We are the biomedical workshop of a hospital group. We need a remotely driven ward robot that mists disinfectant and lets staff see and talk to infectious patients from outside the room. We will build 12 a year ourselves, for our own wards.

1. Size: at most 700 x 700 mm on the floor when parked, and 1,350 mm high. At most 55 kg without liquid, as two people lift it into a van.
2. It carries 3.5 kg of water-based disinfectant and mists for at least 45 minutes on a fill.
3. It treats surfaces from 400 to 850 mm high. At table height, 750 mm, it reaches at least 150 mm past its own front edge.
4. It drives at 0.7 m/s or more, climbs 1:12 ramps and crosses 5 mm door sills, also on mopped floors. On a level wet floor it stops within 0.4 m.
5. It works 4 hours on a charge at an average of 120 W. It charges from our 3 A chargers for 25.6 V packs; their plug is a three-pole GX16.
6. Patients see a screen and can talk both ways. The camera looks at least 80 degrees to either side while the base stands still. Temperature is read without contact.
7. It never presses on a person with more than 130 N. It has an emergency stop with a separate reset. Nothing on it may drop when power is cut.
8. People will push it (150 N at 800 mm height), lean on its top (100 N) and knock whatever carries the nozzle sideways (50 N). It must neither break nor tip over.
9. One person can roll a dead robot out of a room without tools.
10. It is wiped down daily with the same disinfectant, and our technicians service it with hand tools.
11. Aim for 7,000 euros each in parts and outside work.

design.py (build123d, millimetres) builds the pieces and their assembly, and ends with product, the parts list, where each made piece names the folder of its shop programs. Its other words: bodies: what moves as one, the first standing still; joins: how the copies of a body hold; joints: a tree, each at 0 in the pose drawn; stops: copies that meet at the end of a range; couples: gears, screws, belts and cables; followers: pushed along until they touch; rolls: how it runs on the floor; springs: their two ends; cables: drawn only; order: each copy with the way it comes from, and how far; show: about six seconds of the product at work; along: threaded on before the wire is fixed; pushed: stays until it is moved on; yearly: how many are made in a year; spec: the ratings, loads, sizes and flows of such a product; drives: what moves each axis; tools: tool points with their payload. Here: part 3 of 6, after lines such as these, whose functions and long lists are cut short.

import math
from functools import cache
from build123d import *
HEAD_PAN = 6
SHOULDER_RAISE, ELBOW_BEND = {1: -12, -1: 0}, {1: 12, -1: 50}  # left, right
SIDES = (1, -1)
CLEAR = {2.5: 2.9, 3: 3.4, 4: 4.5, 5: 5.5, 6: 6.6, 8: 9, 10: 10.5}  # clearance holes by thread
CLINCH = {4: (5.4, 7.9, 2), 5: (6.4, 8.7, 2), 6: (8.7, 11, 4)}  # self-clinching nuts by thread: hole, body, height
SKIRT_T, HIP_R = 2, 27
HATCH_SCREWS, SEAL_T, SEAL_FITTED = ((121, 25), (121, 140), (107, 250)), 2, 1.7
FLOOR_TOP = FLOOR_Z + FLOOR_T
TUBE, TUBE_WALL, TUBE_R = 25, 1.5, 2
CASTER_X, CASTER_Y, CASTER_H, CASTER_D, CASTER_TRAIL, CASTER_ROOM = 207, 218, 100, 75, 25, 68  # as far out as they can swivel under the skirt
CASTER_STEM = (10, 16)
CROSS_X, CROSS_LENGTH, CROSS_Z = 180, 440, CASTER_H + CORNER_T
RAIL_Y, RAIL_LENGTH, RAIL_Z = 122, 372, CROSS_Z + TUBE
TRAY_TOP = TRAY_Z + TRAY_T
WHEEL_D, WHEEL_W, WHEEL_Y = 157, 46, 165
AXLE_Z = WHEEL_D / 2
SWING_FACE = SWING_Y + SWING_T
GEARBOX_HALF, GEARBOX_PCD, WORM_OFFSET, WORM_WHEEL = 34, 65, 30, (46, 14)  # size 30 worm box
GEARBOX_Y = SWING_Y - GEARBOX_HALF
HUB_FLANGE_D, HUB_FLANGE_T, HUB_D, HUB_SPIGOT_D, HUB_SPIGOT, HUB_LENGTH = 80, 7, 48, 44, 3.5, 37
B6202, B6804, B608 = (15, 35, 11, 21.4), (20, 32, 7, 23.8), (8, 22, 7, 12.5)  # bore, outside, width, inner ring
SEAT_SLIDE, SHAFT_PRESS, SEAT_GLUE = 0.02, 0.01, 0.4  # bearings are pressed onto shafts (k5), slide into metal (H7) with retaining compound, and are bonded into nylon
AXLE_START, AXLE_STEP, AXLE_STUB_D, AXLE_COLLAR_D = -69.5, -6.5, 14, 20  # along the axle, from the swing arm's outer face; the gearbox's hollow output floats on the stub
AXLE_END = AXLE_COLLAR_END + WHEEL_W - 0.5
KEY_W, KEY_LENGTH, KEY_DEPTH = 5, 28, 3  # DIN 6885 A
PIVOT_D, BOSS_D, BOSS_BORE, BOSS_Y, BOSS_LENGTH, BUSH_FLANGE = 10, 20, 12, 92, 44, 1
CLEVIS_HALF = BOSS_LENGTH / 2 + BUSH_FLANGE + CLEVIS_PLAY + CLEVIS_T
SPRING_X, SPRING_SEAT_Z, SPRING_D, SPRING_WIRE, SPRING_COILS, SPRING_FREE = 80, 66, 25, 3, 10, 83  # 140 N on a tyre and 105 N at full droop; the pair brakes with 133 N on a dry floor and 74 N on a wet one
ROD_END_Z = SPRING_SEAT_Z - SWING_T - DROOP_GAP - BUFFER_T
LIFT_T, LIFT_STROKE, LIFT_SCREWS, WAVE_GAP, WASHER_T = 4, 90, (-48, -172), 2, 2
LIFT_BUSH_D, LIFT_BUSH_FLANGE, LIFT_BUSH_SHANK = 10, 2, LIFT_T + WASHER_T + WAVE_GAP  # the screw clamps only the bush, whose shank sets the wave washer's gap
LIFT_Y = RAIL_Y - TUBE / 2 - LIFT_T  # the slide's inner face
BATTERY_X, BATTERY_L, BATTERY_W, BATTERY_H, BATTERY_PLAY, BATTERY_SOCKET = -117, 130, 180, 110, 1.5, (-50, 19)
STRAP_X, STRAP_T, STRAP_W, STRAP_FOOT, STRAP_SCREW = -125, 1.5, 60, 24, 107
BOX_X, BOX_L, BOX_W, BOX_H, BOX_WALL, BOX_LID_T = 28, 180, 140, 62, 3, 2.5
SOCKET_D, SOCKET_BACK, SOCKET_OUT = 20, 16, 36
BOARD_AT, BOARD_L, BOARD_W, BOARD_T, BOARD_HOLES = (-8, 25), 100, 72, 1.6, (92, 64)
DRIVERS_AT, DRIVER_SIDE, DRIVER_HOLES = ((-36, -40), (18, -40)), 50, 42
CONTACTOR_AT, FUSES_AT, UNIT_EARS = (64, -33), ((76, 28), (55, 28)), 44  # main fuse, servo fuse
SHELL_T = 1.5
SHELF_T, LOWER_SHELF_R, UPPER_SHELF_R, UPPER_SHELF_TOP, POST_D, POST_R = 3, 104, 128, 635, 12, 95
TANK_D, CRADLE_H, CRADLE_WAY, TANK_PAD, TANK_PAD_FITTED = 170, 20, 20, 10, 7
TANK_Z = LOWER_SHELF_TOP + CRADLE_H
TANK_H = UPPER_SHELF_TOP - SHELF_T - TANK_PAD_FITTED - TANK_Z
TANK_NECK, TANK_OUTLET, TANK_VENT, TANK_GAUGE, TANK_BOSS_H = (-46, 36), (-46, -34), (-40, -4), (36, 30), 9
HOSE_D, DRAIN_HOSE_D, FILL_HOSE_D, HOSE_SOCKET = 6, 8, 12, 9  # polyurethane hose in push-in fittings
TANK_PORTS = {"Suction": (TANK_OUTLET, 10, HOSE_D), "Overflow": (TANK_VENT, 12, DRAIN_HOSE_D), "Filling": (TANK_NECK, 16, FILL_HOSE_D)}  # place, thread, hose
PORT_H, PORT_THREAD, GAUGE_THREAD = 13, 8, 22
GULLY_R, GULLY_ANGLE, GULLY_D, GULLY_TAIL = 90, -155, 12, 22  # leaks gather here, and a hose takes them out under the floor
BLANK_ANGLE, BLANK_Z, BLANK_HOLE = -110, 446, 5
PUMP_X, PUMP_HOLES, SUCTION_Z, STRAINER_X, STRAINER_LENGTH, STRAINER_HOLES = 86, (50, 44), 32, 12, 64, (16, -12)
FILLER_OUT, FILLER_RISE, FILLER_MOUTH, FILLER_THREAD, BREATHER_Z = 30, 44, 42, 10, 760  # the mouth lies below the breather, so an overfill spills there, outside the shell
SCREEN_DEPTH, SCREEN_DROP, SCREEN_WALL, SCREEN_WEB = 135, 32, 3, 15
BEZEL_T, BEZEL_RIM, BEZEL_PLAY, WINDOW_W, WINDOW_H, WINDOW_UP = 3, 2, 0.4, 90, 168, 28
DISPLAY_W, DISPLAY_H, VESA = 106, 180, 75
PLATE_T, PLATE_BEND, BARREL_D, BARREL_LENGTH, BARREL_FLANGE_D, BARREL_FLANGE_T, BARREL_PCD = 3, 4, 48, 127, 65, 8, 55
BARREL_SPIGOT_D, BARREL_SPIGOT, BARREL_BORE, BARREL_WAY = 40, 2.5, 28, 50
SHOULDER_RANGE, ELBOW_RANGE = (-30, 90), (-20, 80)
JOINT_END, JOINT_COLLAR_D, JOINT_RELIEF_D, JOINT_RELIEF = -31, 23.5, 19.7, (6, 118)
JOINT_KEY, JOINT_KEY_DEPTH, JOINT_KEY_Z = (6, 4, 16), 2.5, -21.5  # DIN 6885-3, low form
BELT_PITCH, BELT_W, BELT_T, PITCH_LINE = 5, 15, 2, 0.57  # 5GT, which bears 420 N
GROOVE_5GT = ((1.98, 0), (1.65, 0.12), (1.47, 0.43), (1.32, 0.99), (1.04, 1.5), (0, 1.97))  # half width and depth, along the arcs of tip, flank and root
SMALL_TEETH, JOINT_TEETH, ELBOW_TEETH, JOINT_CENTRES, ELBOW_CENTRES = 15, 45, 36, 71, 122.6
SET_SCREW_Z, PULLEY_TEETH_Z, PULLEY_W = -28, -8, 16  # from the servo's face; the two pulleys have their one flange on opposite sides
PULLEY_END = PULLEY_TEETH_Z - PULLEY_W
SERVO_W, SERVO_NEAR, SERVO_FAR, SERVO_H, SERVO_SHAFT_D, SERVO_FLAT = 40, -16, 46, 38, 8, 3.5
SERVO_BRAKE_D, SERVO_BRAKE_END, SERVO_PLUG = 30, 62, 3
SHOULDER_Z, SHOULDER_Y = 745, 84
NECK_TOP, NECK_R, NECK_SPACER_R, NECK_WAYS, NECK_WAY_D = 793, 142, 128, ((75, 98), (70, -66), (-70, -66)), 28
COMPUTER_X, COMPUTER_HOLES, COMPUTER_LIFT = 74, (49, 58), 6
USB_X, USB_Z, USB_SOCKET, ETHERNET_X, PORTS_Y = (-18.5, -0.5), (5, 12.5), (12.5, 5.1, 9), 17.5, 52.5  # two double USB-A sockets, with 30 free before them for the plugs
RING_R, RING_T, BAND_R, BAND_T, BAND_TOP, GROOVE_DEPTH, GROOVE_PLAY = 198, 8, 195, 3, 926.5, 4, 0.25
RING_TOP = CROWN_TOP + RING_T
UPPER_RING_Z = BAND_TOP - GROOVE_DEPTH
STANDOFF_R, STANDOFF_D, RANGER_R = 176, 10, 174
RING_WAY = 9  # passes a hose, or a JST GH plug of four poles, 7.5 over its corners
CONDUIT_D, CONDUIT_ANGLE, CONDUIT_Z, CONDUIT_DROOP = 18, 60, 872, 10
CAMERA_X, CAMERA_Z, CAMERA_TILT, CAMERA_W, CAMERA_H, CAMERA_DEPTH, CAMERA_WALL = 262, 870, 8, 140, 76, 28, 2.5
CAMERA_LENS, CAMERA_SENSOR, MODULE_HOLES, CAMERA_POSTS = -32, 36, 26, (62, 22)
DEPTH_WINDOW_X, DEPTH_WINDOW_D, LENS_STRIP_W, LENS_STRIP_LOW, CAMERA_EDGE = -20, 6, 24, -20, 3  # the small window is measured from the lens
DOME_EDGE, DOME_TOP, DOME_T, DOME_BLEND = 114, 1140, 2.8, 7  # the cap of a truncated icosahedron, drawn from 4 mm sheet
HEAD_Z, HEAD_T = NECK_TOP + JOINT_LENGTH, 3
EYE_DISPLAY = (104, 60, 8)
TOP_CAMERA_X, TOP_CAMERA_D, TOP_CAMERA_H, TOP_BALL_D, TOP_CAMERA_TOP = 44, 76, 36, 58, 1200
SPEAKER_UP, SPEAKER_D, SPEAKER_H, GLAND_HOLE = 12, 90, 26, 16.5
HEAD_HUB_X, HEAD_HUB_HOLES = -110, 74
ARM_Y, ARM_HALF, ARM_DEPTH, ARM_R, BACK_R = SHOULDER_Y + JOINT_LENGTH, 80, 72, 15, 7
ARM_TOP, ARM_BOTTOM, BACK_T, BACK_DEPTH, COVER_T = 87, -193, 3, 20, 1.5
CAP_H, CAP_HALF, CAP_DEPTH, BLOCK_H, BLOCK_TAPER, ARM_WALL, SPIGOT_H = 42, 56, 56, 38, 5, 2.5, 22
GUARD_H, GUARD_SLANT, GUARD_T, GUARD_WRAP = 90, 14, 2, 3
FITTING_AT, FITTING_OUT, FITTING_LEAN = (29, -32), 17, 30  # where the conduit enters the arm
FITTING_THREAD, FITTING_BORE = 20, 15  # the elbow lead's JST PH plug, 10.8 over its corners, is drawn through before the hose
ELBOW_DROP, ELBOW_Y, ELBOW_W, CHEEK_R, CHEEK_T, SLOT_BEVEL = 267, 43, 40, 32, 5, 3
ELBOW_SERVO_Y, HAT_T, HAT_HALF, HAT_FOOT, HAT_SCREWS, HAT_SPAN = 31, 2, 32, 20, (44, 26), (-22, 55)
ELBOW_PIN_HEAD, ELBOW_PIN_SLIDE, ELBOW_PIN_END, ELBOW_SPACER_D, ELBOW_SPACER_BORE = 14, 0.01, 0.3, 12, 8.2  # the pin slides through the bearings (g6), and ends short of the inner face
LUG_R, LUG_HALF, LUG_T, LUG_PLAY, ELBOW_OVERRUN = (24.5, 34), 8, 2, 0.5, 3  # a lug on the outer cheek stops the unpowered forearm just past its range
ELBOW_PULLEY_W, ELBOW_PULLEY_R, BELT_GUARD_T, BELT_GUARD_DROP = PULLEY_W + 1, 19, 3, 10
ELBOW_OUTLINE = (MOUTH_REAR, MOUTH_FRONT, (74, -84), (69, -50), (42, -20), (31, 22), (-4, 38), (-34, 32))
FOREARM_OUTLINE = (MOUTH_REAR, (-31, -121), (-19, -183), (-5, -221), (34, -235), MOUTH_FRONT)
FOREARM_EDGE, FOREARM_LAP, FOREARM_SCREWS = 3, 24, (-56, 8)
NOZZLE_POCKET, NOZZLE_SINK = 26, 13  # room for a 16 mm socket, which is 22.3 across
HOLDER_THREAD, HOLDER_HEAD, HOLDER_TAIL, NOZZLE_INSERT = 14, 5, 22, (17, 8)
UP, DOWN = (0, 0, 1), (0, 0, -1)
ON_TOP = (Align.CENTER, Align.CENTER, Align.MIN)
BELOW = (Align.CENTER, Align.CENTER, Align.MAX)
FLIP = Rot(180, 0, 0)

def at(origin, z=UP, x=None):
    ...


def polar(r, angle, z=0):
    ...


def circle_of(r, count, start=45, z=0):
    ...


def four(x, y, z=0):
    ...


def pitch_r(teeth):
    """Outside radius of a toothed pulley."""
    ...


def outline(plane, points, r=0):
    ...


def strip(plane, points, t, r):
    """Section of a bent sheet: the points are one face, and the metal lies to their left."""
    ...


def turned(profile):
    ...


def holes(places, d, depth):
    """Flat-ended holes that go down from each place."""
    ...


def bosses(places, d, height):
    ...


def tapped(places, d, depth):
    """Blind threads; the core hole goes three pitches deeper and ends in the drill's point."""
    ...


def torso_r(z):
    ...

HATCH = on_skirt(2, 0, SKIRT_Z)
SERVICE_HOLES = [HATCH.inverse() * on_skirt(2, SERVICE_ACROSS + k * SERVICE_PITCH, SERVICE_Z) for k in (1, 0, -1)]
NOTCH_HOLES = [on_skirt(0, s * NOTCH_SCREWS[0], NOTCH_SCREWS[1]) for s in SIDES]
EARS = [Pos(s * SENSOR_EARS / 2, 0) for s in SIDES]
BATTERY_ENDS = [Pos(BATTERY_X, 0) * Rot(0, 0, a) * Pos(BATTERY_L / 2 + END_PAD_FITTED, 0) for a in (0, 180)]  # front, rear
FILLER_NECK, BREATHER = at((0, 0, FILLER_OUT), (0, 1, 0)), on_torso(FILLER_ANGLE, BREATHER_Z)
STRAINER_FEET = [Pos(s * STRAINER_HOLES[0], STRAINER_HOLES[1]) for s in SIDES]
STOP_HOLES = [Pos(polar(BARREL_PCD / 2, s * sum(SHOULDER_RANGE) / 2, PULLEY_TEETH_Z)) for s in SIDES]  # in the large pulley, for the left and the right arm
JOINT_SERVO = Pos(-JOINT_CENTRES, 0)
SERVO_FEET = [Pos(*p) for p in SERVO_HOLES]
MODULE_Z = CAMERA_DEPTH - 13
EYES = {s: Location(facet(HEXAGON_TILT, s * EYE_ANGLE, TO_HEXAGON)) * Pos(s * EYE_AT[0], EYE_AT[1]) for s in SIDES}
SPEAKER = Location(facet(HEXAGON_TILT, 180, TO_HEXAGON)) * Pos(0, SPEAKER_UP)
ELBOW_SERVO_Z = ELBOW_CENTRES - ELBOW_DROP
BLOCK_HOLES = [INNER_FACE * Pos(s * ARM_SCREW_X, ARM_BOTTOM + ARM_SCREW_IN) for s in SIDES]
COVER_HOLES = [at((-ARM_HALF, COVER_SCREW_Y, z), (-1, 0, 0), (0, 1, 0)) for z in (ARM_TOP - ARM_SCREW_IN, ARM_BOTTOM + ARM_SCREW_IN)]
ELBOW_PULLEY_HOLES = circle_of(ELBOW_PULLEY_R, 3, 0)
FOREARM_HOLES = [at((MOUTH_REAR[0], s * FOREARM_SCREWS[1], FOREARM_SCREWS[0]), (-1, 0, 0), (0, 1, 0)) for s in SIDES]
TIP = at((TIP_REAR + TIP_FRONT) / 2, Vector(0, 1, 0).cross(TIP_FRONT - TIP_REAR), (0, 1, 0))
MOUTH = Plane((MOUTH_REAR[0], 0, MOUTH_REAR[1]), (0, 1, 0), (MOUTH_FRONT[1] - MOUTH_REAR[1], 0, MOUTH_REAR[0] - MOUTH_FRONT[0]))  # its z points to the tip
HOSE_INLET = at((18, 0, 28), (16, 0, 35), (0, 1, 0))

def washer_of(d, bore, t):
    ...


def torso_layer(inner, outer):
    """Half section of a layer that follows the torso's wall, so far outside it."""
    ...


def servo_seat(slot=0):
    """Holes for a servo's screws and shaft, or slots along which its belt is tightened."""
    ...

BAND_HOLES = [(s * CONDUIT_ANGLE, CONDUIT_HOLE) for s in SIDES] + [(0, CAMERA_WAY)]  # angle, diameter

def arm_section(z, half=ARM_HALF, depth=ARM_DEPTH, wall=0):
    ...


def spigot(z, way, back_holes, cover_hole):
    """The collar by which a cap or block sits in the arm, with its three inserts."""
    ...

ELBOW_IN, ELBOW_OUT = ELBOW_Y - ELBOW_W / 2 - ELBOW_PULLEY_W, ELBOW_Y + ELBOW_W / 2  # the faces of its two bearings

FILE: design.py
ELBOW_AXIS = at((0, 0, -ELBOW_DROP), (0, 1, 0), (1, 0, 0))
CHEEK_FACE = ELBOW_OUT + CHEEK_T + 3
CHEEK_HOLES = [(ELBOW_AXIS * FLIP, B608[0] + SEAT_SLIDE, ELBOW_IN), (ELBOW_AXIS * Pos(0, 0, CHEEK_FACE), ELBOW_PIN_HEAD + SEAT_SLIDE, CHEEK_T + 2)]  # reamed in line


def sector(start, end, r0, r1, y0, y1):
    """Part of a ring round the elbow's axis; the angles run forward from straight up."""
    return Solid.revolve(outline(Plane.ZY.rotated((0, start, 0)), [(r0, y0), (r1, y0), (r1, y1), (r0, y1)]).face(), end - start, Axis.Y)


@cache
def make_arm_block_left():
    bottom, room = ARM_BOTTOM - BLOCK_H, BACK_T + ARM_WALL
    with BuildPart() as block:
        loft([arm_section(ARM_BOTTOM), arm_section(bottom, ARM_HALF - BLOCK_TAPER, ARM_DEPTH - 1)], ruled=True)
        loft([arm_section(ARM_BOTTOM, wall=room), arm_section(bottom + 4, ARM_HALF - BLOCK_TAPER, ARM_DEPTH - 1, room)], ruled=True, mode=Mode.SUBTRACT)
        with Locations((-46, ELBOW_IN - 1, bottom)):  # for the belt and the elbow
            Box(92, ELBOW_OUT - ELBOW_IN + 2, BLOCK_H / 2, align=Align.MIN, mode=Mode.SUBTRACT)
        with Locations((0, ELBOW_Y - ELBOW_W / 2 - 1, bottom)):  # for the knuckle when the forearm is raised
            Box(ARM_HALF + 1, ELBOW_W + 2, BLOCK_H - 4, align=Align.MIN, mode=Mode.SUBTRACT)
        bevel = [(ELBOW_W / 2 + 1 + SLOT_BEVEL, 0), (ELBOW_W / 2 + 1, 2 * SLOT_BEVEL)]  # its edges are bevelled, so that they don't cut a finger
        extrude(outline(Plane.YZ.offset(CHEEK_R + 6), [(ELBOW_Y + s * y, bottom + z) for s in SIDES for y, z in bevel[::s]]), ARM_HALF, dir=(1, 0, 0), mode=Mode.SUBTRACT)
        for y in (0, ELBOW_OUT + 1):
            with BuildSketch(Plane.XZ.offset(-y)):
                with Locations((0, -ELBOW_DROP)):
                    Circle(CHEEK_R)
                Polygon((-CHEEK_R, -ELBOW_DROP), (CHEEK_R, -ELBOW_DROP), (CHEEK_R + 6, bottom + 16), (-CHEEK_R - 6, bottom + 16), align=None)
            extrude(amount=-CHEEK_T - 2 * bool(y))
        with BuildSketch(Plane.XY.offset(-ELBOW_DROP - BELT_GUARD_DROP)):  # walls that keep fingers from the belt
            Rectangle(2 * (CHEEK_R + BELT_GUARD_T), ELBOW_IN + ELBOW_PULLEY_W - 1, align=(Align.CENTER, Align.MIN))
            with Locations((0, CHEEK_T)):
                Rectangle(2 * CHEEK_R, ELBOW_W, align=(Align.CENTER, Align.MIN), mode=Mode.SUBTRACT)
        extrude(amount=bottom + ELBOW_DROP + BELT_GUARD_DROP)
        add(Pos(0, 0, -ELBOW_DROP) * sector(-LUG_HALF, LUG_HALF, *LUG_R, ELBOW_OUT - LUG_T, ELBOW_OUT + 1))
        bosses([ELBOW_AXIS], ELBOW_SPACER_D, ELBOW_IN)
        for face, d, depth in CHEEK_HOLES:
            holes([face], d, depth)
        spigot(ARM_BOTTOM, 1, BLOCK_HOLES, COVER_HOLES[1])
    return block.part


@cache
def make_arm_block_right():
    return mirror(make_arm_block_left(), Plane.XZ)


@cache
def make_arm_guard_left():
    """Wraps the rear outer corner under the cap."""
    x, y = -ARM_HALF + ARM_R, ARM_DEPTH - ARM_R
    with BuildPart() as guard:
        extrude(strip(Plane.XY.offset(ARM_TOP - 0.5), [(-ARM_HALF, y - GUARD_WRAP - 6), (-ARM_HALF, ARM_DEPTH), (x + GUARD_WRAP, ARM_DEPTH)], GUARD_T, ARM_R), GUARD_H, dir=DOWN)
        split(bisect_by=Plane((-ARM_HALF, 0, ARM_TOP - GUARD_H + 2), z_dir=(-GUARD_SLANT, 0, ARM_R + GUARD_WRAP)))
    return guard.part


@cache
def make_arm_guard_right():
    return mirror(make_arm_guard_left(), Plane.XZ)


@cache
def make_servo_bracket():
    """Its origin is on the servo's shaft, in the face that the servo lies on."""
    low, foot = BACK_T - ELBOW_SERVO_Y, HAT_HALF + HAT_FOOT
    with BuildPart() as bracket:
        points = [(-foot, low), (-HAT_HALF, low), (-HAT_HALF, -HAT_T), (HAT_HALF, -HAT_T), (HAT_HALF, low), (foot, low)]
        extrude(strip(Plane.XZ.offset(-HAT_SPAN[0]), points, HAT_T, HAT_T), HAT_SPAN[1] - HAT_SPAN[0], dir=(0, 1, 0))
        extrude(servo_seat(), HAT_T, dir=DOWN, mode=Mode.SUBTRACT)
        holes([Pos(0, sum(HAT_SPAN) / 2, low + HAT_T) * p for p in four(*HAT_SCREWS)], CLINCH[4][0], HAT_T)
    return bracket.part


def forearm_body(wall, points=FOREARM_OUTLINE):
    with BuildPart() as body:
        with BuildSketch(Plane.XZ):
            Polygon(*points, align=None)
            if wall:
                offset(amount=-wall, kind=Kind.INTERSECTION)
        extrude(amount=ELBOW_W / 2 - wall, both=True)
    return body.part


def beyond_mouth(points):
    """The forearm's outline, run on past its mouth so that a room made from it is open there."""
    first, last = Vector(points[0]), Vector(points[-1])
    return [first + (first - Vector(points[1])).normalized() * 16, *map(Vector, points[1:-1]), last + (last - Vector(points[-2])).normalized() * 16]


def forearm_room(wall):
    return split(forearm_body(wall, beyond_mouth(FOREARM_OUTLINE)), MOUTH, mode=Mode.PRIVATE)


@cache
def make_forearm():
    with BuildPart() as forearm:
        add(forearm_body(0))
        chamfer([e for e in forearm.edges() if abs(e.center().Y) > 1 and MOUTH.to_local_coords(e.center()).Z > 1], FOREARM_EDGE / 2)
        add(split(forearm_room(ARM_WALL), Plane(TIP * Pos(0, 0, -NOZZLE_SINK - 10)), Keep.BOTTOM, Mode.PRIVATE), mode=Mode.SUBTRACT)
        holes([TIP], NOZZLE_POCKET, NOZZLE_SINK)
        holes([TIP], NOZZLE_INSERT[0] + 0.3, NOZZLE_SINK + NOZZLE_INSERT[1])
        holes([TIP], HOLDER_THREAD + 1, NOZZLE_SINK + 11)
        holes(FOREARM_HOLES, CLEAR[3], ARM_WALL)
    return forearm.part


@cache
def make_elbow():
    lap, sides = Plane(Location(MOUTH) * Pos(0, 0, FOREARM_LAP)), [at((0, s * ELBOW_W / 2, 0), (0, s, 0), UP) for s in SIDES]
    with BuildPart() as elbow:
        add(forearm_body(0, ELBOW_OUTLINE))
        fillet([e for e in elbow.edges().filter_by(Axis.Y) if MOUTH.to_local_coords(e.center()).Z < -1], 8)
        add(split(forearm_room(ARM_WALL + 0.25), lap, Keep.BOTTOM, Mode.PRIVATE))
        add(forearm_body(ARM_WALL + 3, ELBOW_OUTLINE), mode=Mode.SUBTRACT)
        add(forearm_body(ARM_WALL + 3, beyond_mouth(FOREARM_OUTLINE)), mode=Mode.SUBTRACT)
        bosses([sides[0] * FLIP], 28, ELBOW_W)
        bosses([side * p * FLIP for side in sides for p in ELBOW_PULLEY_HOLES], 9, 9)
        seats = [p * Pos(0, 0, -ARM_WALL) for p in FOREARM_HOLES]
        bosses([p * FLIP for p in seats], 9, 8)
        holes(sides[:1], ELBOW_SPACER_D + 1, ELBOW_W)  # it holds the spacer in line for the pin
        holes(sides, 19, B608[2] + 2)
        holes(sides, B608[1] + SEAT_GLUE, B608[2])
        holes([side * p for side in sides for p in ELBOW_PULLEY_HOLES] + seats, 4, 9)
        holes([HOSE_INLET * Pos(0, 0, 3)], HOSE_D + 6, 11)
        swing = [a - s * (LUG_HALF + ELBOW_OVERRUN) for a, s in zip(ELBOW_RANGE, SIDES)]
        for s in SIDES:  # the lug's track
            add(sector(*swing, LUG_R[0] - 2 * LUG_PLAY, 2 * LUG_R[1], s * (ELBOW_W / 2 - LUG_T - LUG_PLAY), s * ELBOW_W), mode=Mode.SUBTRACT)
    return elbow.part


def toothed(teeth):
    """Section of a 5GT pulley."""
    rim = math.sqrt(pitch_r(teeth) ** 2 - GROOVE_5GT[0][0] ** 2) + 0.01
    left, right = ([Vector(rim - depth, s * half) for half, depth in GROOVE_5GT] for s in SIDES)
    with BuildSketch() as gap:
        with BuildLine():
            for side in (left, right):
                ThreePointArc(*side[:3])
                ThreePointArc(*side[2:5])
            ThreePointArc(*left[4:], right[4])
            Polyline(left[0], left[0] + (1, 0), right[0] + (1, 0), right[0])
        make_face()
    with BuildSketch() as sketch:
        Circle(pitch_r(teeth))
        with PolarLocations(0, teeth):
            add(gap.sketch, mode=Mode.SUBTRACT)
    return sketch.sketch

@cache
def make_elbow_pulley():
    with BuildPart() as pulley:
        Cylinder(pitch_r(ELBOW_TEETH) + 3, 1, align=ON_TOP)
        extrude(toothed(ELBOW_TEETH), ELBOW_PULLEY_W)
        Cylinder(B608[1] / 2, ELBOW_PULLEY_W + 4, align=ON_TOP)
        holes([FLIP], B608[1] + SEAT_GLUE, B608[2])
        holes([FLIP], 18, ELBOW_PULLEY_W + 4)
        holes([p * FLIP for p in ELBOW_PULLEY_HOLES], CLEAR[3], ELBOW_PULLEY_W)
        holes([p * FLIP for p in ELBOW_PULLEY_HOLES], 6.5, 3.5)
    return pulley.part


ELBOW_SHANK_R, ELBOW_HEAD_R, ELBOW_PIN_THREAD = (B608[0] - ELBOW_PIN_SLIDE) / 2, (ELBOW_PIN_HEAD - ELBOW_PIN_SLIDE) / 2, (4, 11)
ELBOW_PIN_PROFILE = [(0, ELBOW_PIN_END), (ELBOW_SHANK_R, ELBOW_PIN_END, 0.5), (ELBOW_SHANK_R, ELBOW_OUT), (ELBOW_SPACER_D / 2, ELBOW_OUT), (ELBOW_SPACER_D / 2, ELBOW_OUT + 1),
                     (ELBOW_HEAD_R, ELBOW_OUT + 1, 0.5), (ELBOW_HEAD_R, CHEEK_FACE, 0.5), (0, CHEEK_FACE)]
ELBOW_SPACER_LENGTH = ELBOW_OUT - ELBOW_IN - 2 * B608[2]
ELBOW_SPACER_PROFILE = [(ELBOW_SPACER_BORE / 2, 0, 0.3), (ELBOW_SPACER_D / 2, 0, 0.3), (ELBOW_SPACER_D / 2, ELBOW_SPACER_LENGTH, 0.3), (ELBOW_SPACER_BORE / 2, ELBOW_SPACER_LENGTH, 0.3)]


@cache
def make_elbow_pin():
    """Its screw draws both inner rings and their spacer against the inner cheek; no force passes the balls."""
    with BuildPart() as pin:
        turned(ELBOW_PIN_PROFILE)
        tapped([Pos(0, 0, ELBOW_PIN_END) * FLIP], *ELBOW_PIN_THREAD)
    return pin.part


@cache
def make_elbow_spacer():
    with BuildPart() as spacer:
        turned(ELBOW_SPACER_PROFILE)
    return spacer.part


# ================================================================ bought parts
CAP_HEADS = {2.5: (4.5, 2.5, 2), 3: (5.5, 3, 2.5), 4: (7, 4, 3), 5: (8.5, 5, 4), 6: (10, 6, 5), 8: (13, 8, 6)}  # across, high, key
BUTTON_HEADS = {3: (5.7, 1.65, 2), 4: (7.6, 2.2, 2.5), 5: (9.5, 2.75, 3), 6: (10.5, 3.3, 4), 8: (14, 4.4, 5)}
LOCK_NUTS = {3: (5.5, 2.4, 4), 4: (7, 3.2, 5), 5: (8, 4.7, 6.2), 6: (10, 5.2, 7), 8: (13, 6.8, 9.2), 10: (16, 8.4, 11.4)}  # across flats, hexagon, overall
PANEL_THREAD, PANEL_NUT_T, THUMB_SHANK = 13, 5, 8


def hexagon(across, z0, z1, mode=Mode.ADD):
    with BuildSketch(Plane.XY.offset(z0)) as sketch:
        RegularPolygon(across / 2, 6, major_radius=False)
    extrude(sketch.sketch, z1 - z0, mode=mode)


def brick(x0, x1, y0, y1, z0, z1, r=0, mode=Mode.ADD):
    extrude(outline(Plane.XY.offset(z0), [(x0, y0), (x1, y0), (x1, y1), (x0, y1)], r), z1 - z0, mode=mode)


def round_part(*profile):
    with BuildPart() as part:
        turned(profile)
    return part.part


@cache
def cap_screw(d, length):
    across, high, key = CAP_HEADS[d]
    with BuildPart() as screw:
        turned([(0, -length), (d / 2, -length, d / 10), (d / 2, 0), (across / 2, 0), (across / 2, high, d / 10), (0, high)])
        hexagon(key, 0.45 * high, high, Mode.SUBTRACT)
    return screw.part


@cache
def button_screw(d, length):
    across, high, key = BUTTON_HEADS[d]
    with BuildPart() as screw:
        with BuildSketch(Plane.XZ):
            with BuildLine():
                Polyline((0.7 * key, high), (0, high), (0, -length), (0.4 * d, -length), (d / 2, 0.1 * d - length), (d / 2, 0), (across / 2, 0), (across / 2, 0.15 * high))
                RadiusArc((across / 2, 0.15 * high), (0.7 * key, high), -0.65 * across)
            make_face()
        revolve(axis=Axis.Z)
        hexagon(key, 0.4 * high, high, Mode.SUBTRACT)
    return screw.part


@cache
def flanged_screw(length):
    """ISO 7380-2, M6."""
    with BuildPart() as screw:
        add(button_screw(6, length))
        Cylinder(13.6 / 2, 1.2, align=ON_TOP)
    return screw.part


@cache
def tapping_screw(d, length):
    across, high = 5.5, 2.4
    return round_part((0, -length), (0.1 * d, -length), (d / 2, 0.8 * d - length), (d / 2, 0), (across / 2, 0), (across / 2, high, 1), (0, high))


@cache
def set_screw(d, length):
    with BuildPart() as screw:
        turned([(0, -length), (d / 2, -length, 0.5), (d / 2, 0), (0, 0)])
        hexagon(d / 2, -d / 2, 0, Mode.SUBTRACT)
    return screw.part


@cache
def thumb_screw():
    return round_part((0, -THUMB_SHANK), (2, -THUMB_SHANK, 0.4), (2, 0), (5, 0), (5, 2), (3.5, 3), (3.5, 15), (5.5, 16), (5.5, 28, 0.8), (0, 28))


@cache
def lock_nut(d):
    across, hex_h, high = LOCK_NUTS[d]
    with BuildPart() as nut:
        hexagon(across, 0, hex_h)
        Cylinder(0.46 * across, high, align=ON_TOP)
        Cylinder(d / 2, high, align=ON_TOP, mode=Mode.SUBTRACT)
    return nut.part


@cache
def clinch_nut(d):
    hole, body, high = CLINCH[d]
    return round_part((d / 2, -0.9), (hole / 2, -0.9), (hole / 2, 0), (body / 2, 0), (body / 2, high), (d / 2, high))


@cache
def panel_nut(d):
    with BuildPart() as nut:
        hexagon(d + 5, 0, PANEL_NUT_T)
        Cylinder(d / 2, PANEL_NUT_T, align=ON_TOP, mode=Mode.SUBTRACT)
    return nut.part


@cache
def insert(d, length):
    return round_part((d / 2, 0), (d / 2, -length), (d / 2 + 0.5, -length), (d / 2 + 0.5, 0))


@cache
def sleeve(d, bore, length):
    return washer_of(d, bore, length)


@cache
def e_clip(size):
    bore, d, t = size
    with BuildPart() as clip:
        with BuildSketch():
            Circle(d / 2)
            Circle(bore / 2, mode=Mode.SUBTRACT)
            Polygon((0, -0.42 * bore), (d, -0.55 * bore), (d, 0.55 * bore), (0, 0.42 * bore), align=None, mode=Mode.SUBTRACT)
        extrude(amount=t)
    return clip.part


@cache
def inner_ring(size):
    return washer_of(size[3], size[0], size[2])


@cache
def outer_ring(size):
    return round_part((size[3] / 2 + 0.05, 0.3), (size[1] / 2 - 1.9, 0.3), (size[1] / 2 - 1.9, 0), (size[1] / 2, 0, 0.3), (size[1] / 2, size[2], 0.3),
                      (size[1] / 2 - 1.9, size[2]), (size[1] / 2 - 1.9, size[2] - 0.3), (size[3] / 2 + 0.05, size[2] - 0.3))


@cache
def bush():
    return round_part((PIVOT_D / 2, -12), (BOSS_BORE / 2, -12, 0.3), (BOSS_BORE / 2, 0), (9, 0), (9, BUSH_FLANGE), (PIVOT_D / 2, BUSH_FLANGE))


@cache
def lift_bush():
    r, top = LIFT_BUSH_D / 2, LIFT_BUSH_SHANK + LIFT_BUSH_FLANGE
    return round_part((3.05, 0), (r, 0, 0.3), (r, LIFT_BUSH_SHANK), (r + 2, LIFT_BUSH_SHANK), (r + 2, top), (3.05, top, 0.3))


@cache
def wave_washer(d, bore, t):
    """One wave, as it is squeezed."""
    with BuildPart() as washer:
        with BuildSketch(Plane.XZ):
            with BuildLine():
                for z in (0, t):
                    ThreePointArc((-d / 2, z), (0, z + WAVE_GAP - t), (d / 2, z))
                for s in SIDES:
                    Line((s * d / 2, 0), (s * d / 2, t))
            make_face()
        extrude(amount=d / 2, both=True)
        add(washer_of(d - 0.02, bore, 2 * WAVE_GAP), mode=Mode.INTERSECT)
    return washer.part


@cache
def key(w, high, length):
    with BuildPart() as part:
        with BuildSketch():
            SlotOverall(length, w)
        extrude(amount=high)
    return part.part


@cache
def grommet(hole, t, bore=0):
    """Sits in a plate that lies from z = 0 to t; with a bore, it has a thin skin that closes round what passes."""
    r, lip = hole / 2, 1.5 if hole > 15 else 1
    skin = [(r - 2, (t + 1) / 2), (bore / 2, (t + 1) / 2), (bore / 2, (t - 1) / 2), (r - 2, (t - 1) / 2)] * bool(bore)
    return round_part((r - 2, -lip), (r + lip, -lip, lip / 2), (r + lip, 0), (r, 0), (r, t), (r + lip, t), (r + lip, t + lip, lip / 2), (r - 2, t + lip), *skin)


@cache
def wall_grommet(angle, z, hole, bore):
    """As it lies in the torso's curved wall."""
    lip, face = 1.5, at(polar(torso_r(z) + 15, angle, z), polar(1, angle))
    with BuildPart() as part:
        revolve(torso_layer(-SHELL_T, 0), Axis.Z)
        with Locations(face):
            Cylinder(hole / 2, 30, align=BELOW, mode=Mode.INTERSECT)
        for inner in (-SHELL_T - lip, 0):
            revolve(torso_layer(inner, inner + lip), Axis.Z)
        with Locations(face):
            Cylinder(hole / 2 + lip, 30, align=BELOW, mode=Mode.INTERSECT)
        holes([face], bore, 30)
    return part.part


@cache
def head_seal():
    """Its lip leans outward, and is drawn 0.3 into the upper ring on which it runs."""
    r, tip = RING_R - 0.5, UPPER_RING_Z + RING_T - HEAD_Z - 0.3
    return round_part((r - 6, 0), (r - 6, -1.5), (r - 5, -1.5), (r - 1.6, tip), (r - 1, tip), (r - 3.8, -1.5), (r, -1.5), (r, 0))


@cache
def lead_bush():
    r = RING_WAY / 2
    return round_part((1.5, -RING_T / 2), (r, -RING_T / 2, 0.5), (r, 0), (r + 1.5, 0), (r + 1.5, 1.5), (1.5, 1.5))


@cache
def blanking_plug():
    r = BLANK_HOLE / 2
    return round_part((0, -5), (r - 0.6, -5), (r + 0.4, -SHELL_T - 1), (r + 0.4, -SHELL_T - 0.1), (r, -SHELL_T - 0.1), (r, 0), (r + 2, 0), (r + 2, 2, 1), (0, 2))


@cache
def standoff():
    length = UPPER_RING_Z - RING_TOP
    with BuildPart() as part:
        hexagon(STANDOFF_D, 0, length)
        holes([FLIP, Pos(0, 0, length)], 5, 12)
    return part.part


@cache
def gearmotor():
    """Worm box, motor, brake and encoder; the output's axis is z and the motor lies along x."""
    motor = at((0, WORM_OFFSET, 0), (1, 0, 0))
    with BuildPart() as part:
        brick(-40, 40, -40, 57, -28, 28, 10)
        Cylinder(38, 2 * GEARBOX_HALF)
        for start, end, d in ((40, 48, 66), (48, 133, 63), (133, 151, 60), (151, 162, 48)):
            bosses([motor * Pos(0, 0, start)], d, end - start)
        faces = [side * Pos(0, 0, GEARBOX_HALF) for side in (Pos(), FLIP)]
        holes(faces, 25.2, GEARBOX_HALF)
        holes(faces, 46, 2.5)
        Cylinder(WORM_WHEEL[0] / 2 + 0.1, WORM_WHEEL[1] + 0.2, mode=Mode.SUBTRACT)
        holes([f * p for f in faces for p in circle_of(GEARBOX_PCD / 2, 4)], 6, 12)
    return part.part


@cache
def gearmotor_output():
    """The hollow shaft with its worm wheel, which the box's own bearings locate."""
    with BuildPart() as part:
        Cylinder(12.5, 62)
        Cylinder(WORM_WHEEL[0] / 2, WORM_WHEEL[1])
        Cylinder(AXLE_STUB_D / 2, 62, mode=Mode.SUBTRACT)
        brick(-KEY_W / 2, KEY_W / 2, 0, AXLE_STUB_D / 2 + 2.3, -31, 31, mode=Mode.SUBTRACT)
    return part.part


@cache
def wheel_rim():
    half, bore = WHEEL_W / 2, B6202[0] / 2
    with BuildPart() as part:
        turned([(bore, -half, 0.5), (15, -half), (15, -3), (43, -3), (43, -18), (47, -18), (47, 18), (43, 18), (43, 3), (15, 3), (15, half), (bore, half, 0.5)])
        brick(0, bore + 2.3, -KEY_W / 2, KEY_W / 2, -half, half, mode=Mode.SUBTRACT)
        holes(circle_of(29, 5, z=3), 16, 6)
    return part.part


@cache
def tyre():
    with BuildPart() as part:
        with BuildSketch(Plane.XZ):
            Polygon((47, -17), (58, -WHEEL_W / 2), (WHEEL_D / 2, -WHEEL_W / 2), (WHEEL_D / 2, WHEEL_W / 2), (58, WHEEL_W / 2), (47, 17), align=None)
            fillet(vertices().group_by(Axis.X)[-1], 15)
        revolve(axis=Axis.Z)
    return part.part


@cache
def caster_plate():
    """The fixed race, with its threaded stem."""
    d, length = CASTER_STEM
    with BuildPart() as part:
        turned([(0, length), (0, -20), (9, -20), (9, -17.2), (6, -17.2), (6, -10), (25, -10), (25, -5, 2), (d / 2, -5), (d / 2, length, 1)])
        hexagon(27, -5, 0)
    return part.part


@cache
def caster_fork():
    axle = CASTER_D / 2 - CASTER_H
    with BuildPart() as part:
        turned([(6.05, -10), (6.05, -17), (26, -17), (26, -10, 2)])
        for y in (-16, 13):
            extrude(outline(Plane.XZ.offset(-y), [(18, -16), (-20, -16), (-CASTER_TRAIL - 10, axle), (-CASTER_TRAIL - 5, axle - 9), (-CASTER_TRAIL + 7, axle - 8)]), 3, dir=(0, 1, 0))
        bosses([at((-CASTER_TRAIL, -18, axle), (0, 1, 0))], 8, 36)
    return part.part


@cache
def caster_wheel():
    return round_part((4.05, -12.8), (10, -12.8), (10, -6), (27, -6), (27, -11), (CASTER_D / 2, -11, 3), (CASTER_D / 2, 11, 3), (27, 11), (27, 6), (10, 6), (10, 12.8), (4.05, 12.8))


@cache
def battery():
    with BuildPart() as part:
        brick(-BATTERY_L / 2, BATTERY_L / 2, -BATTERY_W / 2, BATTERY_W / 2, 0, BATTERY_H, 6)
        brick(BATTERY_SOCKET[0] - 6, BATTERY_SOCKET[0] + 6, BATTERY_SOCKET[1] - 9, BATTERY_SOCKET[1] + 9, BATTERY_H, BATTERY_H + 6, 2)
    return part.part


@cache
def motor_driver():
    half = DRIVER_SIDE / 2
    with BuildPart() as part:
        brick(-half, half, -half, half, 0, BOARD_T, 2)
        brick(-16, 16, -14, 12, BOARD_T, 6)
        for x in range(-15, 16, 6):
            brick(x - 1, x + 1, -14, 12, 6, 22)
        brick(-23, 14, 15, 24, BOARD_T, 13)
        brick(-8, 12, -23, -18, BOARD_T, 10)
        holes([Pos(s * DRIVER_HOLES / 2, s * DRIVER_HOLES / 2, BOARD_T) for s in SIDES], CLEAR[3], BOARD_T)
    return part.part


def eared(w, length, high, spacing, ear, hole):
    """A case with a foot that runs out along y to two screw holes."""
    with BuildPart() as part:
        brick(-w / 2, w / 2, -length / 2, length / 2, 0, high, 2)
        brick(-hole - 1, hole + 1, -spacing / 2 - hole - 1, spacing / 2 + hole + 1, 0, ear, 3)
        holes([Pos(0, s * spacing / 2, ear) for s in SIDES], hole, ear)
    return part.part


@cache
def contactor():
    return eared(30, 32, 26, UNIT_EARS, BOARD_T, CLEAR[3])


@cache
def fuse_holder():
    return eared(20, 34, 18, UNIT_EARS, BOARD_T, CLEAR[3])


@cache
def head_hub():
    return eared(50, 62, 18, HEAD_HUB_HOLES, 3, CLEAR[4])


@cache
def range_sensor(way):
    """Its two lenses look along `way`."""
    with BuildPart() as part:
        brick(-14.5, 14.5, -6.5, 6.5, 0, 13.5)
        brick(-22, 22, -3.7, 3.7, 0, 1.5, 3)
        holes([Pos(0, 0, 1.5) * p for p in EARS], CLEAR[3], 1.5)
        bosses([at((x, 0, 6.75), way) for x in (-8, 8)], 8, 8.5)
    return part.part


@cache
def path_sensor():
    """Its window is in the slanted face."""
    with BuildPart() as part:
        extrude(outline(Plane.YZ, [(8, 0), (8, 9), (2, 9), (-8, 2), (-8, 0)]), 12, both=True)
        brick(-22, 22, -3.7, 3.7, 0, 1.5, 3)
        holes([Pos(0, 0, 1.5) * p for p in EARS], CLEAR[3], 1.5)
        holes([at((0, -3, 5.5), (0, -7, 10))], 7, 0.5)
    return part.part


def panel_part(d, front, back, bore=0):
    """Goes through a panel from outside, and takes a nut behind it; front is its outline there."""
    return round_part((bore / 2, -back), (d / 2 - 1, -back), (d / 2 - 1, -PANEL_THREAD), (d / 2, -PANEL_THREAD), (d / 2, 0), *front)


@cache
def connector():
    """A panel socket with its plug in it."""
    return panel_part(SOCKET_D, [(13, 0), (13, 3), (10, 3), (10, 5), (12, 5), (12, 17), (10, 17), (10, 28), (8.5, 28), (8.5, SOCKET_OUT), (0, SOCKET_OUT)], SOCKET_BACK)


@cache
def main_switch():
    return panel_part(16, [(10, 0), (10, 3), (6, 4), (3, 14), (4, 27), (2.5, 30), (0, 30)], 24)


@cache
def charge_socket():
    return panel_part(16, [(10, 0), (10, 2), (8, 2), (8, 8), (6.5, 8), (6.5, 1), (0, 1)], 18)


@cache
def socket_cap():
    return round_part((0, 6), (7.9, 6), (7.9, 0), (10, 0), (10, 8, 1), (0, 8))


@cache
def battery_gauge():
    return panel_part(16, [(11, 0), (11, 5, 1), (0, 5)], 20)


@cache
def stop_button():
    return panel_part(22, [(14.5, 0), (14.5, 7), (8, 7), (8, 14), (20, 14), (20, 21), (15, 25), (0, 27)], 40)


@cache
def reset_button():
    return panel_part(16, [(9.5, 0), (9.5, 3, 1), (6, 3), (6, 5, 1), (0, 5)], 24)


FILLER_BACK = 26


@cache
def filler():
    """An upturned funnel; the liquid rises in it when the tank is full."""
    r, throat = FILLER_MOUTH / 2, FILL_HOSE_D - 3
    with BuildPart() as part:
        add(panel_part(22, [(14.5, 0), (14.5, 3), (11, 3), (11, FILLER_OUT + 13, 2), (0, FILLER_OUT + 13)], FILLER_BACK))
        add(FILLER_NECK * round_part((0, 0), (10, 0), (10, 12), (r, 24), (r, FILLER_RISE, 0.5), (0, FILLER_RISE)))
        add(FILLER_NECK * round_part((0, -5), (7, -5), (7, 13), (r - 3, 25), (r - 3, FILLER_RISE), (0, FILLER_RISE)), mode=Mode.SUBTRACT)
        holes([Pos(0, 0, FILLER_OUT)], throat, FILLER_OUT + FILLER_BACK)
        holes([Pos(0, 0, HOSE_SOCKET - FILLER_BACK)], FILL_HOSE_D, HOSE_SOCKET)
    return part.part


@cache
def filler_cap():
    r = FILLER_MOUTH / 2
    with BuildPart() as part:
        turned([(0, 0), (r, 0), (r, -FILLER_THREAD, 0.5), (r + 3, -FILLER_THREAD), (r + 3, 3, 1), (0, 3)])
        holes(circle_of(r + 4.5, 16, 10, 3), 5, FILLER_THREAD + 3)
    return part.part


@cache
def gully():
    r, socket = GULLY_D / 2, HOSE_SOCKET - GULLY_TAIL
    return round_part((DRAIN_HOSE_D / 2, -GULLY_TAIL), (r - 0.6, -GULLY_TAIL), (r - 0.6, -PANEL_THREAD), (r, -PANEL_THREAD), (r, 0), (r + 2, 0), (r + 2, 1), (r - 1, 1), (3, -3), (3, socket), (DRAIN_HOSE_D / 2, socket))


TANK_WALL, DIP_END = 2.5, 6
TANK_BOSSES = [(Pos(*port, TANK_H + TANK_BOSS_H), d) for port, d, _ in [*TANK_PORTS.values(), (TANK_GAUGE, GAUGE_THREAD, 0)]]


@cache
def tank():
    """The filling port has a dip tube too, so a suction hose set into the filler's throat empties the tank."""
    with BuildPart() as part:
        Cylinder(TANK_D / 2, TANK_H, align=ON_TOP)
        fillet(edges().filter_by(GeomType.CIRCLE), 12)
        for top, d in TANK_BOSSES:
            bosses([top * FLIP], d + 6, TANK_BOSS_H + 1)
        with Locations((0, 0, TANK_WALL)):
            inside = Cylinder(TANK_D / 2 - TANK_WALL, TANK_H - 2 * TANK_WALL, align=ON_TOP, mode=Mode.PRIVATE)
        add(inside.solid().fillet(12 - TANK_WALL, inside.edges().filter_by(GeomType.CIRCLE)), mode=Mode.SUBTRACT)
        for name, (port, _, hose) in TANK_PORTS.items():
            if name != "Overflow":
                bosses([Pos(*port, DIP_END)], hose + 2, TANK_H - DIP_END)
            holes([Pos(*port, TANK_H + TANK_BOSS_H)], hose - 2, TANK_H + TANK_BOSS_H - DIP_END)
        for top, d in TANK_BOSSES:
            holes([top], d, TANK_BOSS_H + (TANK_WALL if d == GAUGE_THREAD else 0))
    return part.part


@cache
def push_in_fitting(d, hose):
    with BuildPart() as part:
        turned([(0, -PORT_THREAD), (d / 2, -PORT_THREAD, 0.5), (d / 2, 0), (d / 2 + 1, 0), (d / 2 + 1, PORT_H, 0.5), (0, PORT_H)])
        hexagon(d + 3, 0, 8)
        holes([Pos(0, 0, PORT_H)], hose - 2, PORT_H + PORT_THREAD)
        holes([Pos(0, 0, PORT_H)], hose, HOSE_SOCKET)
    return part.part


LEVEL_TOP = 14


@cache
def level_sensor():
    """One float trips when the tank is nearly full, the other when it is nearly empty."""
    end = 10 - TANK_H - TANK_BOSS_H
    with BuildPart() as part:
        turned([(0, end), (4, end), (4, -PORT_THREAD), (GAUGE_THREAD / 2, -PORT_THREAD, 0.5), (GAUGE_THREAD / 2, 0), (6, 0), (6, LEVEL_TOP, 1), (0, LEVEL_TOP)])
        hexagon(GAUGE_THREAD + 4, 0, 8)
        bosses([Pos(0, 0, z) for z in (end + 3, -42)], 18, 16)
    return part.part


@cache
def strainer():
    """Its cap unscrews, to rinse the mesh."""
    ends = [at((s * STRAINER_LENGTH / 2, 0, SUCTION_Z), (s, 0, 0)) for s in SIDES]
    with BuildPart() as part:
        brick(-STRAINER_HOLES[0] - 5, STRAINER_HOLES[0] + 5, STRAINER_HOLES[1] - 5, 9, 0, 3, 3)
        turned([(0, 3), (8, 3), (8, 20), (11, 20), (11, 44), (12, 44), (12, 54, 1), (0, 54)])
        bosses([ends[0] * FLIP], 12, STRAINER_LENGTH)
        holes([Pos(0, 0, 50)], 17, 27)
        holes(ends[:1], HOSE_D - 2, STRAINER_LENGTH)
        holes(ends, HOSE_D, HOSE_SOCKET)
        holes([Pos(0, 0, 3) * p for p in STRAINER_FEET], CLEAR[4], 3)
    return part.part


PUMP_INLET, PUMP_OUTLETS = at((-30, TANK_OUTLET[1], SUCTION_Z), (-1, 0, 0)), {1: Pos(8, -36, 55), -1: Pos(-8, -42, 55)}


@cache
def pump():
    ports = [PUMP_INLET, *PUMP_OUTLETS.values()]
    with BuildPart() as part:
        brick(-30, 30, -28, 28, 0, 3, 4)
        brick(-12, 12, -22, 26, 3, 8)
        brick(-20, 20, -52, -26, 3, 45, 4)
        bosses([at((0, -26, 24), (0, 1, 0))], 38, 72)
        bosses([p * FLIP for p in ports], 11, 11)
        holes(four(PUMP_HOLES[0] / 2, PUMP_HOLES[1] / 2, 3), CLEAR[4], 3)
        holes(ports, HOSE_D - 2, 22)
        holes(ports, HOSE_D, HOSE_SOCKET)
        brick(-12, 12, -46, -31, 22, 39, 4, Mode.SUBTRACT)
    return part.part


NOZZLE_THREAD = 6


@cache
def nozzle_holder():
    """The hose is drawn out through the tip and pushed in; it swivels in its collet as the holder is screwed home. To clean the nozzle, the holder is taken out with it."""
    with BuildPart() as part:
        turned([(0, -HOLDER_TAIL), (5.5, -HOLDER_TAIL, 0.5), (5.5, -NOZZLE_INSERT[1]), (HOLDER_THREAD / 2, -NOZZLE_INSERT[1], 0.5), (HOLDER_THREAD / 2, 0), (0, 0)])
        hexagon(HOLDER_THREAD + 2, 0, HOLDER_HEAD)
        holes([Pos(0, 0, HOLDER_HEAD)], 10, NOZZLE_THREAD + 1)
        holes([Pos(0, 0, HOLDER_HEAD)], HOSE_D - 2, HOLDER_HEAD + HOLDER_TAIL)
        holes([Pos(0, 0, HOSE_SOCKET - HOLDER_TAIL)], HOSE_D, HOSE_SOCKET)
    return part.part


@cache
def nozzle():
    with BuildPart() as part:
        turned([(0, -NOZZLE_THREAD), (5, -NOZZLE_THREAD, 0.5), (5, 0), (5.5, 0), (5.5, 5), (3, 7.5), (0, 7.5)])
        hexagon(12, 0, 4)
        holes([Pos(0, 0, 7.5)], 1, 7.5 + NOZZLE_THREAD)
    return part.part


@cache
def display():
    with BuildPart() as part:
        brick(-DISPLAY_W / 2, DISPLAY_W / 2, -DISPLAY_H / 2, DISPLAY_H / 2, 0, SCREEN_WEB - BEZEL_T - 0.2, 3)
        holes([p * FLIP for p in four(VESA / 2, VESA / 2)], 4, 7)
    return part.part


@cache
def computer():
    x, y = COMPUTER_HOLES[0] / 2 + 3.5, -COMPUTER_HOLES[1] / 2 - 3.5
    with BuildPart() as part:
        brick(-x, x, y, PORTS_Y, 0, BOARD_T, 3)
        for middle in (*USB_X, ETHERNET_X):
            brick(middle - 7.5, middle + 7.5, PORTS_Y - 18, PORTS_Y, BOARD_T, 16)
        with BuildSketch(Plane.XZ.offset(-PORTS_Y)):
            with Locations(*[(across, up) for across in USB_X for up in USB_Z]):
                Rectangle(*USB_SOCKET[:2])
            with Locations((ETHERNET_X, 9)):
                Rectangle(11.7, 8.3)
        extrude(amount=USB_SOCKET[2], mode=Mode.SUBTRACT)
        brick(-8, 8, -12, 4, BOARD_T, 9)
        brick(-27, -22, -24, 24, BOARD_T, 10)
        brick(21, 28, -22, 16, BOARD_T, 5)
        holes(four(COMPUTER_HOLES[0] / 2, COMPUTER_HOLES[1] / 2, BOARD_T), 2.7, BOARD_T)
    return part.part


@cache
def servo():
    end = SERVO_BRAKE_END
    with BuildPart() as part:
        brick(-SERVO_W / 2, SERVO_W / 2, SERVO_NEAR, SERVO_FAR, 0, SERVO_H, 3)
        bosses([at((0, SERVO_FAR, SERVO_BRAKE_D / 2 + 2), (0, 1, 0))], SERVO_BRAKE_D, end - SERVO_FAR)
        brick(-7, 7, end, end + SERVO_PLUG, 6, 14)
        holes([FLIP], SERVO_SHAFT_D + 0.1, 10)
        holes([p * FLIP for p in SERVO_FEET], 3, 8)
    return part.part


@cache
def servo_output():
    with BuildPart() as part:
        turned([(0, PULLEY_END), (SERVO_SHAFT_D / 2, PULLEY_END, 0.5), (SERVO_SHAFT_D / 2, 10), (0, 10)])
        brick(-5, 5, -5, -SERVO_FLAT, PULLEY_END, -2, mode=Mode.SUBTRACT)
    return part.part


SMALL_SET_SCREW = at((0, -SERVO_FLAT - 5, PULLEY_TEETH_Z - PULLEY_W / 2), (0, -1, 0))
JOINT_KEY_TOP = B6804[0] / 2 - JOINT_KEY_DEPTH + JOINT_KEY[1]
JOINT_SET_SCREW = at((JOINT_KEY_TOP + 6, 0, SET_SCREW_Z), (1, 0, 0))


def pulley(teeth, flange_z):
    bosses([Pos(0, 0, flange_z)], 2 * pitch_r(teeth) + 5, 1)
    extrude(Pos(0, 0, PULLEY_TEETH_Z) * toothed(teeth), -PULLEY_W)


@cache
def small_pulley():
    with BuildPart() as part:
        pulley(SMALL_TEETH, PULLEY_TEETH_Z)
        holes([Pos()], SERVO_SHAFT_D + 0.03, -PULLEY_END)
        brick(-3, 3, -5, -SERVO_FLAT - 0.02, PULLEY_END, PULLEY_TEETH_Z + 1)
        holes([SMALL_SET_SCREW * Pos(0, 0, 4)], 4, 11)
    return part.part


@cache
def joint_pulley():
    with BuildPart() as part:
        pulley(JOINT_TEETH, PULLEY_END - 1)
        bosses([Pos(0, 0, JOINT_END)], 36, PULLEY_END - JOINT_END)
        bosses([Pos(0, 0, PULLEY_TEETH_Z)], JOINT_COLLAR_D, -BARREL_SPIGOT - PULLEY_TEETH_Z)
        holes([Pos()], B6804[0] + 0.03, -JOINT_END)
        brick(0, JOINT_KEY_TOP + 0.3, -JOINT_KEY[0] / 2, JOINT_KEY[0] / 2, JOINT_END, 0, mode=Mode.SUBTRACT)
        holes([JOINT_SET_SCREW * Pos(0, 0, 2)], 4, 9)
        holes(STOP_HOLES, 4, PULLEY_W + 1)
    return part.part


@cache
def belt(teeth, centres):
    """From the large pulley at the origin to the small one on -x; its teeth are left off"""
    lean = math.degrees(math.asin((pitch_r(teeth) - pitch_r(SMALL_TEETH)) / centres))
    with BuildPart() as part:
        with BuildSketch(Plane.XY.offset(PULLEY_TEETH_Z - (PULLEY_W - BELT_W) / 2)):
            for more, mode in ((BELT_T, Mode.ADD), (0, Mode.SUBTRACT)):
                big, small, shift = pitch_r(teeth) + more, pitch_r(SMALL_TEETH) + more, Vector(-centres, 0)
                with BuildLine(mode=Mode.PRIVATE) as loop:
                    ThreePointArc(polar(big, 90 + lean), (big, 0), polar(big, -90 - lean))
                    Line(polar(big, -90 - lean), shift + polar(small, -90 - lean))
                    ThreePointArc(shift + polar(small, -90 - lean), (-centres - small, 0), shift + polar(small, 90 + lean))
                    Line(shift + polar(small, 90 + lean), polar(big, 90 + lean))
                make_face(loop.edges(), mode=mode)
        extrude(amount=-BELT_W)
    return part.part


@cache
def camera_module(sunk):
    """A board with a barrel, whose window lies so deep."""
    top = CAMERA_DEPTH + 0.8 - MODULE_Z
    with BuildPart() as part:
        brick(-17, 17, -17, 17, -BOARD_T, 0, 2)
        turned([(0, 0), (7, 0), (7, top), (5.5, top), (3, top - sunk), (0, top - sunk)])
        holes([Pos(s * MODULE_HOLES / 2, s * MODULE_HOLES / 2) for s in SIDES], CLEAR[3], BOARD_T)
    return part.part


@cache
def depth_camera():
    """Its infrared window lies beside the lens. At 0.6 m it ranges the path's whole width, from 660 above the floor to over the head."""
    with BuildPart() as part:
        add(camera_module(1))
        brick(DEPTH_WINDOW_X - 6, 0, -8, 8, -BOARD_T, 0, 2)
        bosses([Pos(DEPTH_WINDOW_X, 0)], DEPTH_WINDOW_D, CAMERA_DEPTH - MODULE_Z - 0.5)
    return part.part


@cache
def eye_display():
    """A plain lamp that lights the opal lens."""
    w, h, t = EYE_DISPLAY
    with BuildPart() as part:
        brick(-w / 2, w / 2, -h / 2, h / 2, -t, 0, 3)
    return part.part


@cache
def top_camera():
    ball = Pos(0, 0, TOP_CAMERA_TOP - DOME_TOP - TOP_BALL_D / 2)
    with BuildPart() as part:
        add(panel_part(16, [(TOP_CAMERA_D / 2 - 1, 0), (TOP_CAMERA_D / 2, TOP_CAMERA_H, 2), (0, TOP_CAMERA_H)], PANEL_THREAD + 2))
        with Locations(ball):
            Sphere(TOP_BALL_D / 2, rotation=(0, 0, 180))
        holes([ball * Rot(0, 52, 0) * Pos(0, 0, TOP_BALL_D / 2)], 14, 2.5)
    return part.part


@cache
def speaker():
    r = SPEAKER_D / 2
    with BuildPart() as part:
        add(panel_part(16, [(r, 0), (r, SPEAKER_H), (0, SPEAKER_H)], PANEL_THREAD + 2))
        fillet(edges().group_by(Axis.Z)[-1], 12)
        holes(circle_of(10, 6, z=SPEAKER_H) + circle_of(21, 12, z=SPEAKER_H), 5, 2)
    return part.part


FITTING_SPOUT = 22


@cache
def conduit_fitting():
    spout = at((0, FITTING_SPOUT, FITTING_OUT), (0, 1, 0))
    with BuildPart() as part:
        add(panel_part(FITTING_THREAD, [(13, 0), (13, 3), (11, 3), (11, FITTING_OUT + 11, 4), (0, FITTING_OUT + 11)], PANEL_THREAD + 1))
        bosses([at((0, 0, FITTING_OUT), (0, 1, 0))], 21, FITTING_SPOUT)
        holes([Pos(0, 0, FITTING_OUT + 8)], FITTING_BORE, FITTING_OUT + PANEL_THREAD + 9)
        holes([spout], CONDUIT_D, 10)
        holes([spout], FITTING_BORE - 0.5, FITTING_SPOUT)
        holes([at((0, 11, FITTING_OUT), (0, 1, 1))], 13, 16)
    return part.part


# ================================================================ where every copy stands
def z_(z):
    return Pos(0, 0, z)


def on(frames, places):
    return [f * p for f in frames for p in places]


def behind(places, t):
    """For nuts on the far side of a wall."""
    return on(places, [z_(-t) * FLIP])


def handed(side, place):
    """A place on the left arm, for either arm."""
    plane = Plane(place)
    return at(*[(v.X, side * v.Y, v.Z) for v in (plane.origin, plane.z_dir, plane.x_dir)])


def on_arms(places):
    return [ARMS[s] * handed(s, p) for s in SIDES for p in places]


ARMS = {s: Pos(0, s * ARM_Y, SHOULDER_Z) * Rot(0, -SHOULDER_RAISE[s], 0) for s in SIDES}
AXLES = [at((0, s * SWING_FACE, AXLE_Z), (0, s, 0), UP) for s in SIDES]
SHAFT_ENDS = on(AXLES, [z_(AXLE_END + 0.5)])
PIVOTS = [at((CROSS_X, s * BOSS_Y, AXLE_Z), (0, s, 0), UP) for s in SIDES]
PIVOT_PINS = on(PIVOTS, [z_(BOSS_LENGTH / 2 + CLEVIS_HALF)])
RODS = [Pos(SPRING_X, s * RAIL_Y, ROD_END_Z) for s in SIDES]
GEARMOTORS = [at((0, s * GEARBOX_Y, AXLE_Z), (0, -1, 0), (1, 0, 0)) for s in SIDES]
CASTERS = four(CASTER_X, CASTER_Y, CASTER_H)

BOX, BATTERY = Pos(BOX_X, 0, TRAY_TOP), Pos(BATTERY_X, 0, FLOOR_TOP)
PORT_Z, PUMP = TANK_Z + TANK_H + TANK_BOSS_H, Pos(PUMP_X, 0, UPPER_SHELF_TOP)
HATCH_FACE = HATCH * z_(SEAL_FITTED + SKIRT_T)
SWITCHES = on([HATCH_FACE], SERVICE_HOLES)
STRAP, ENDS = Pos(STRAP_X, 0, FLOOR_TOP), on([z_(FLOOR_TOP)], BATTERY_ENDS)
LIFT_BOLTS = [at((x, s * LIFT_Y, RAIL_Z + TUBE / 2), (0, -s, 0), (1, 0, 0)) for s in SIDES for x in LIFT_SCREWS]
JOINTS = [z_(NECK_TOP)] + [at((0, s * SHOULDER_Y, SHOULDER_Z), (0, s, 0), UP) for s in SIDES]  # head, left, right
TURNED = [joint * Rot(0, 0, angle) for joint, angle in zip(JOINTS, (HEAD_PAN, -SHOULDER_RAISE[1], SHOULDER_RAISE[-1]))]
ELBOW_SERVOS = [ARMS[s] * at((0, s * ELBOW_SERVO_Y, ELBOW_SERVO_Z), (0, s, 0), (-s, 0, 0)) for s in SIDES]
SERVOS = on(JOINTS, [JOINT_SERVO]) + ELBOW_SERVOS
HEAD = Rot(0, 0, HEAD_PAN)
FOREARMS = [ARMS[s] * Pos(0, s * ELBOW_Y, -ELBOW_DROP) * Rot(0, -ELBOW_BEND[s], 0) for s in SIDES]
ELBOW_PULLEYS = [f * at((0, s * (ELBOW_IN - ELBOW_Y), 0), (0, s, 0), UP) for f, s in zip(FOREARMS, SIDES)]
ELBOW_BEARINGS = on_arms([ELBOW_AXIS * z_(y) for y in (ELBOW_IN, ELBOW_OUT - B608[2])])
FITTINGS = [ARMS[s] * at((FITTING_AT[0], 0, FITTING_AT[1]), (0, -s, 0), (s, 0, 0)) * Rot(0, 0, -s * FITTING_LEAN) for s in SIDES]
WHEEL_BEARINGS = on(AXLES, [z_(-HUB_SPIGOT), z_(HUB_LENGTH - B6202[2])])
JOINT_BEARINGS = on(JOINTS, [z_(-BARREL_SPIGOT), z_(BARREL_LENGTH - B6804[2])])
ON_DOME = [HEAD * Pos(TOP_CAMERA_X, 0, DOME_TOP), HEAD * SPEAKER]
BAND_WAYS = [at(polar(BAND_R - BAND_T, angle, CONDUIT_Z), polar(1, angle)) for angle, _ in BAND_HOLES]
TURN_OVER = Rot(0, 180, 0)


def on_eyes(z, t):
    """For a flat piece of thickness t that lies z above each eye's facet."""
    return [HEAD * EYES[1] * z_(z), HEAD * EYES[-1] * z_(z + t) * TURN_OVER]


place = {
    "Skirt": [Pos()],
    "Notch wall": [Pos()],
    "Notch screw": NOTCH_HOLES,
    "Notch nut": behind(NOTCH_HOLES, 2 * SKIRT_T),
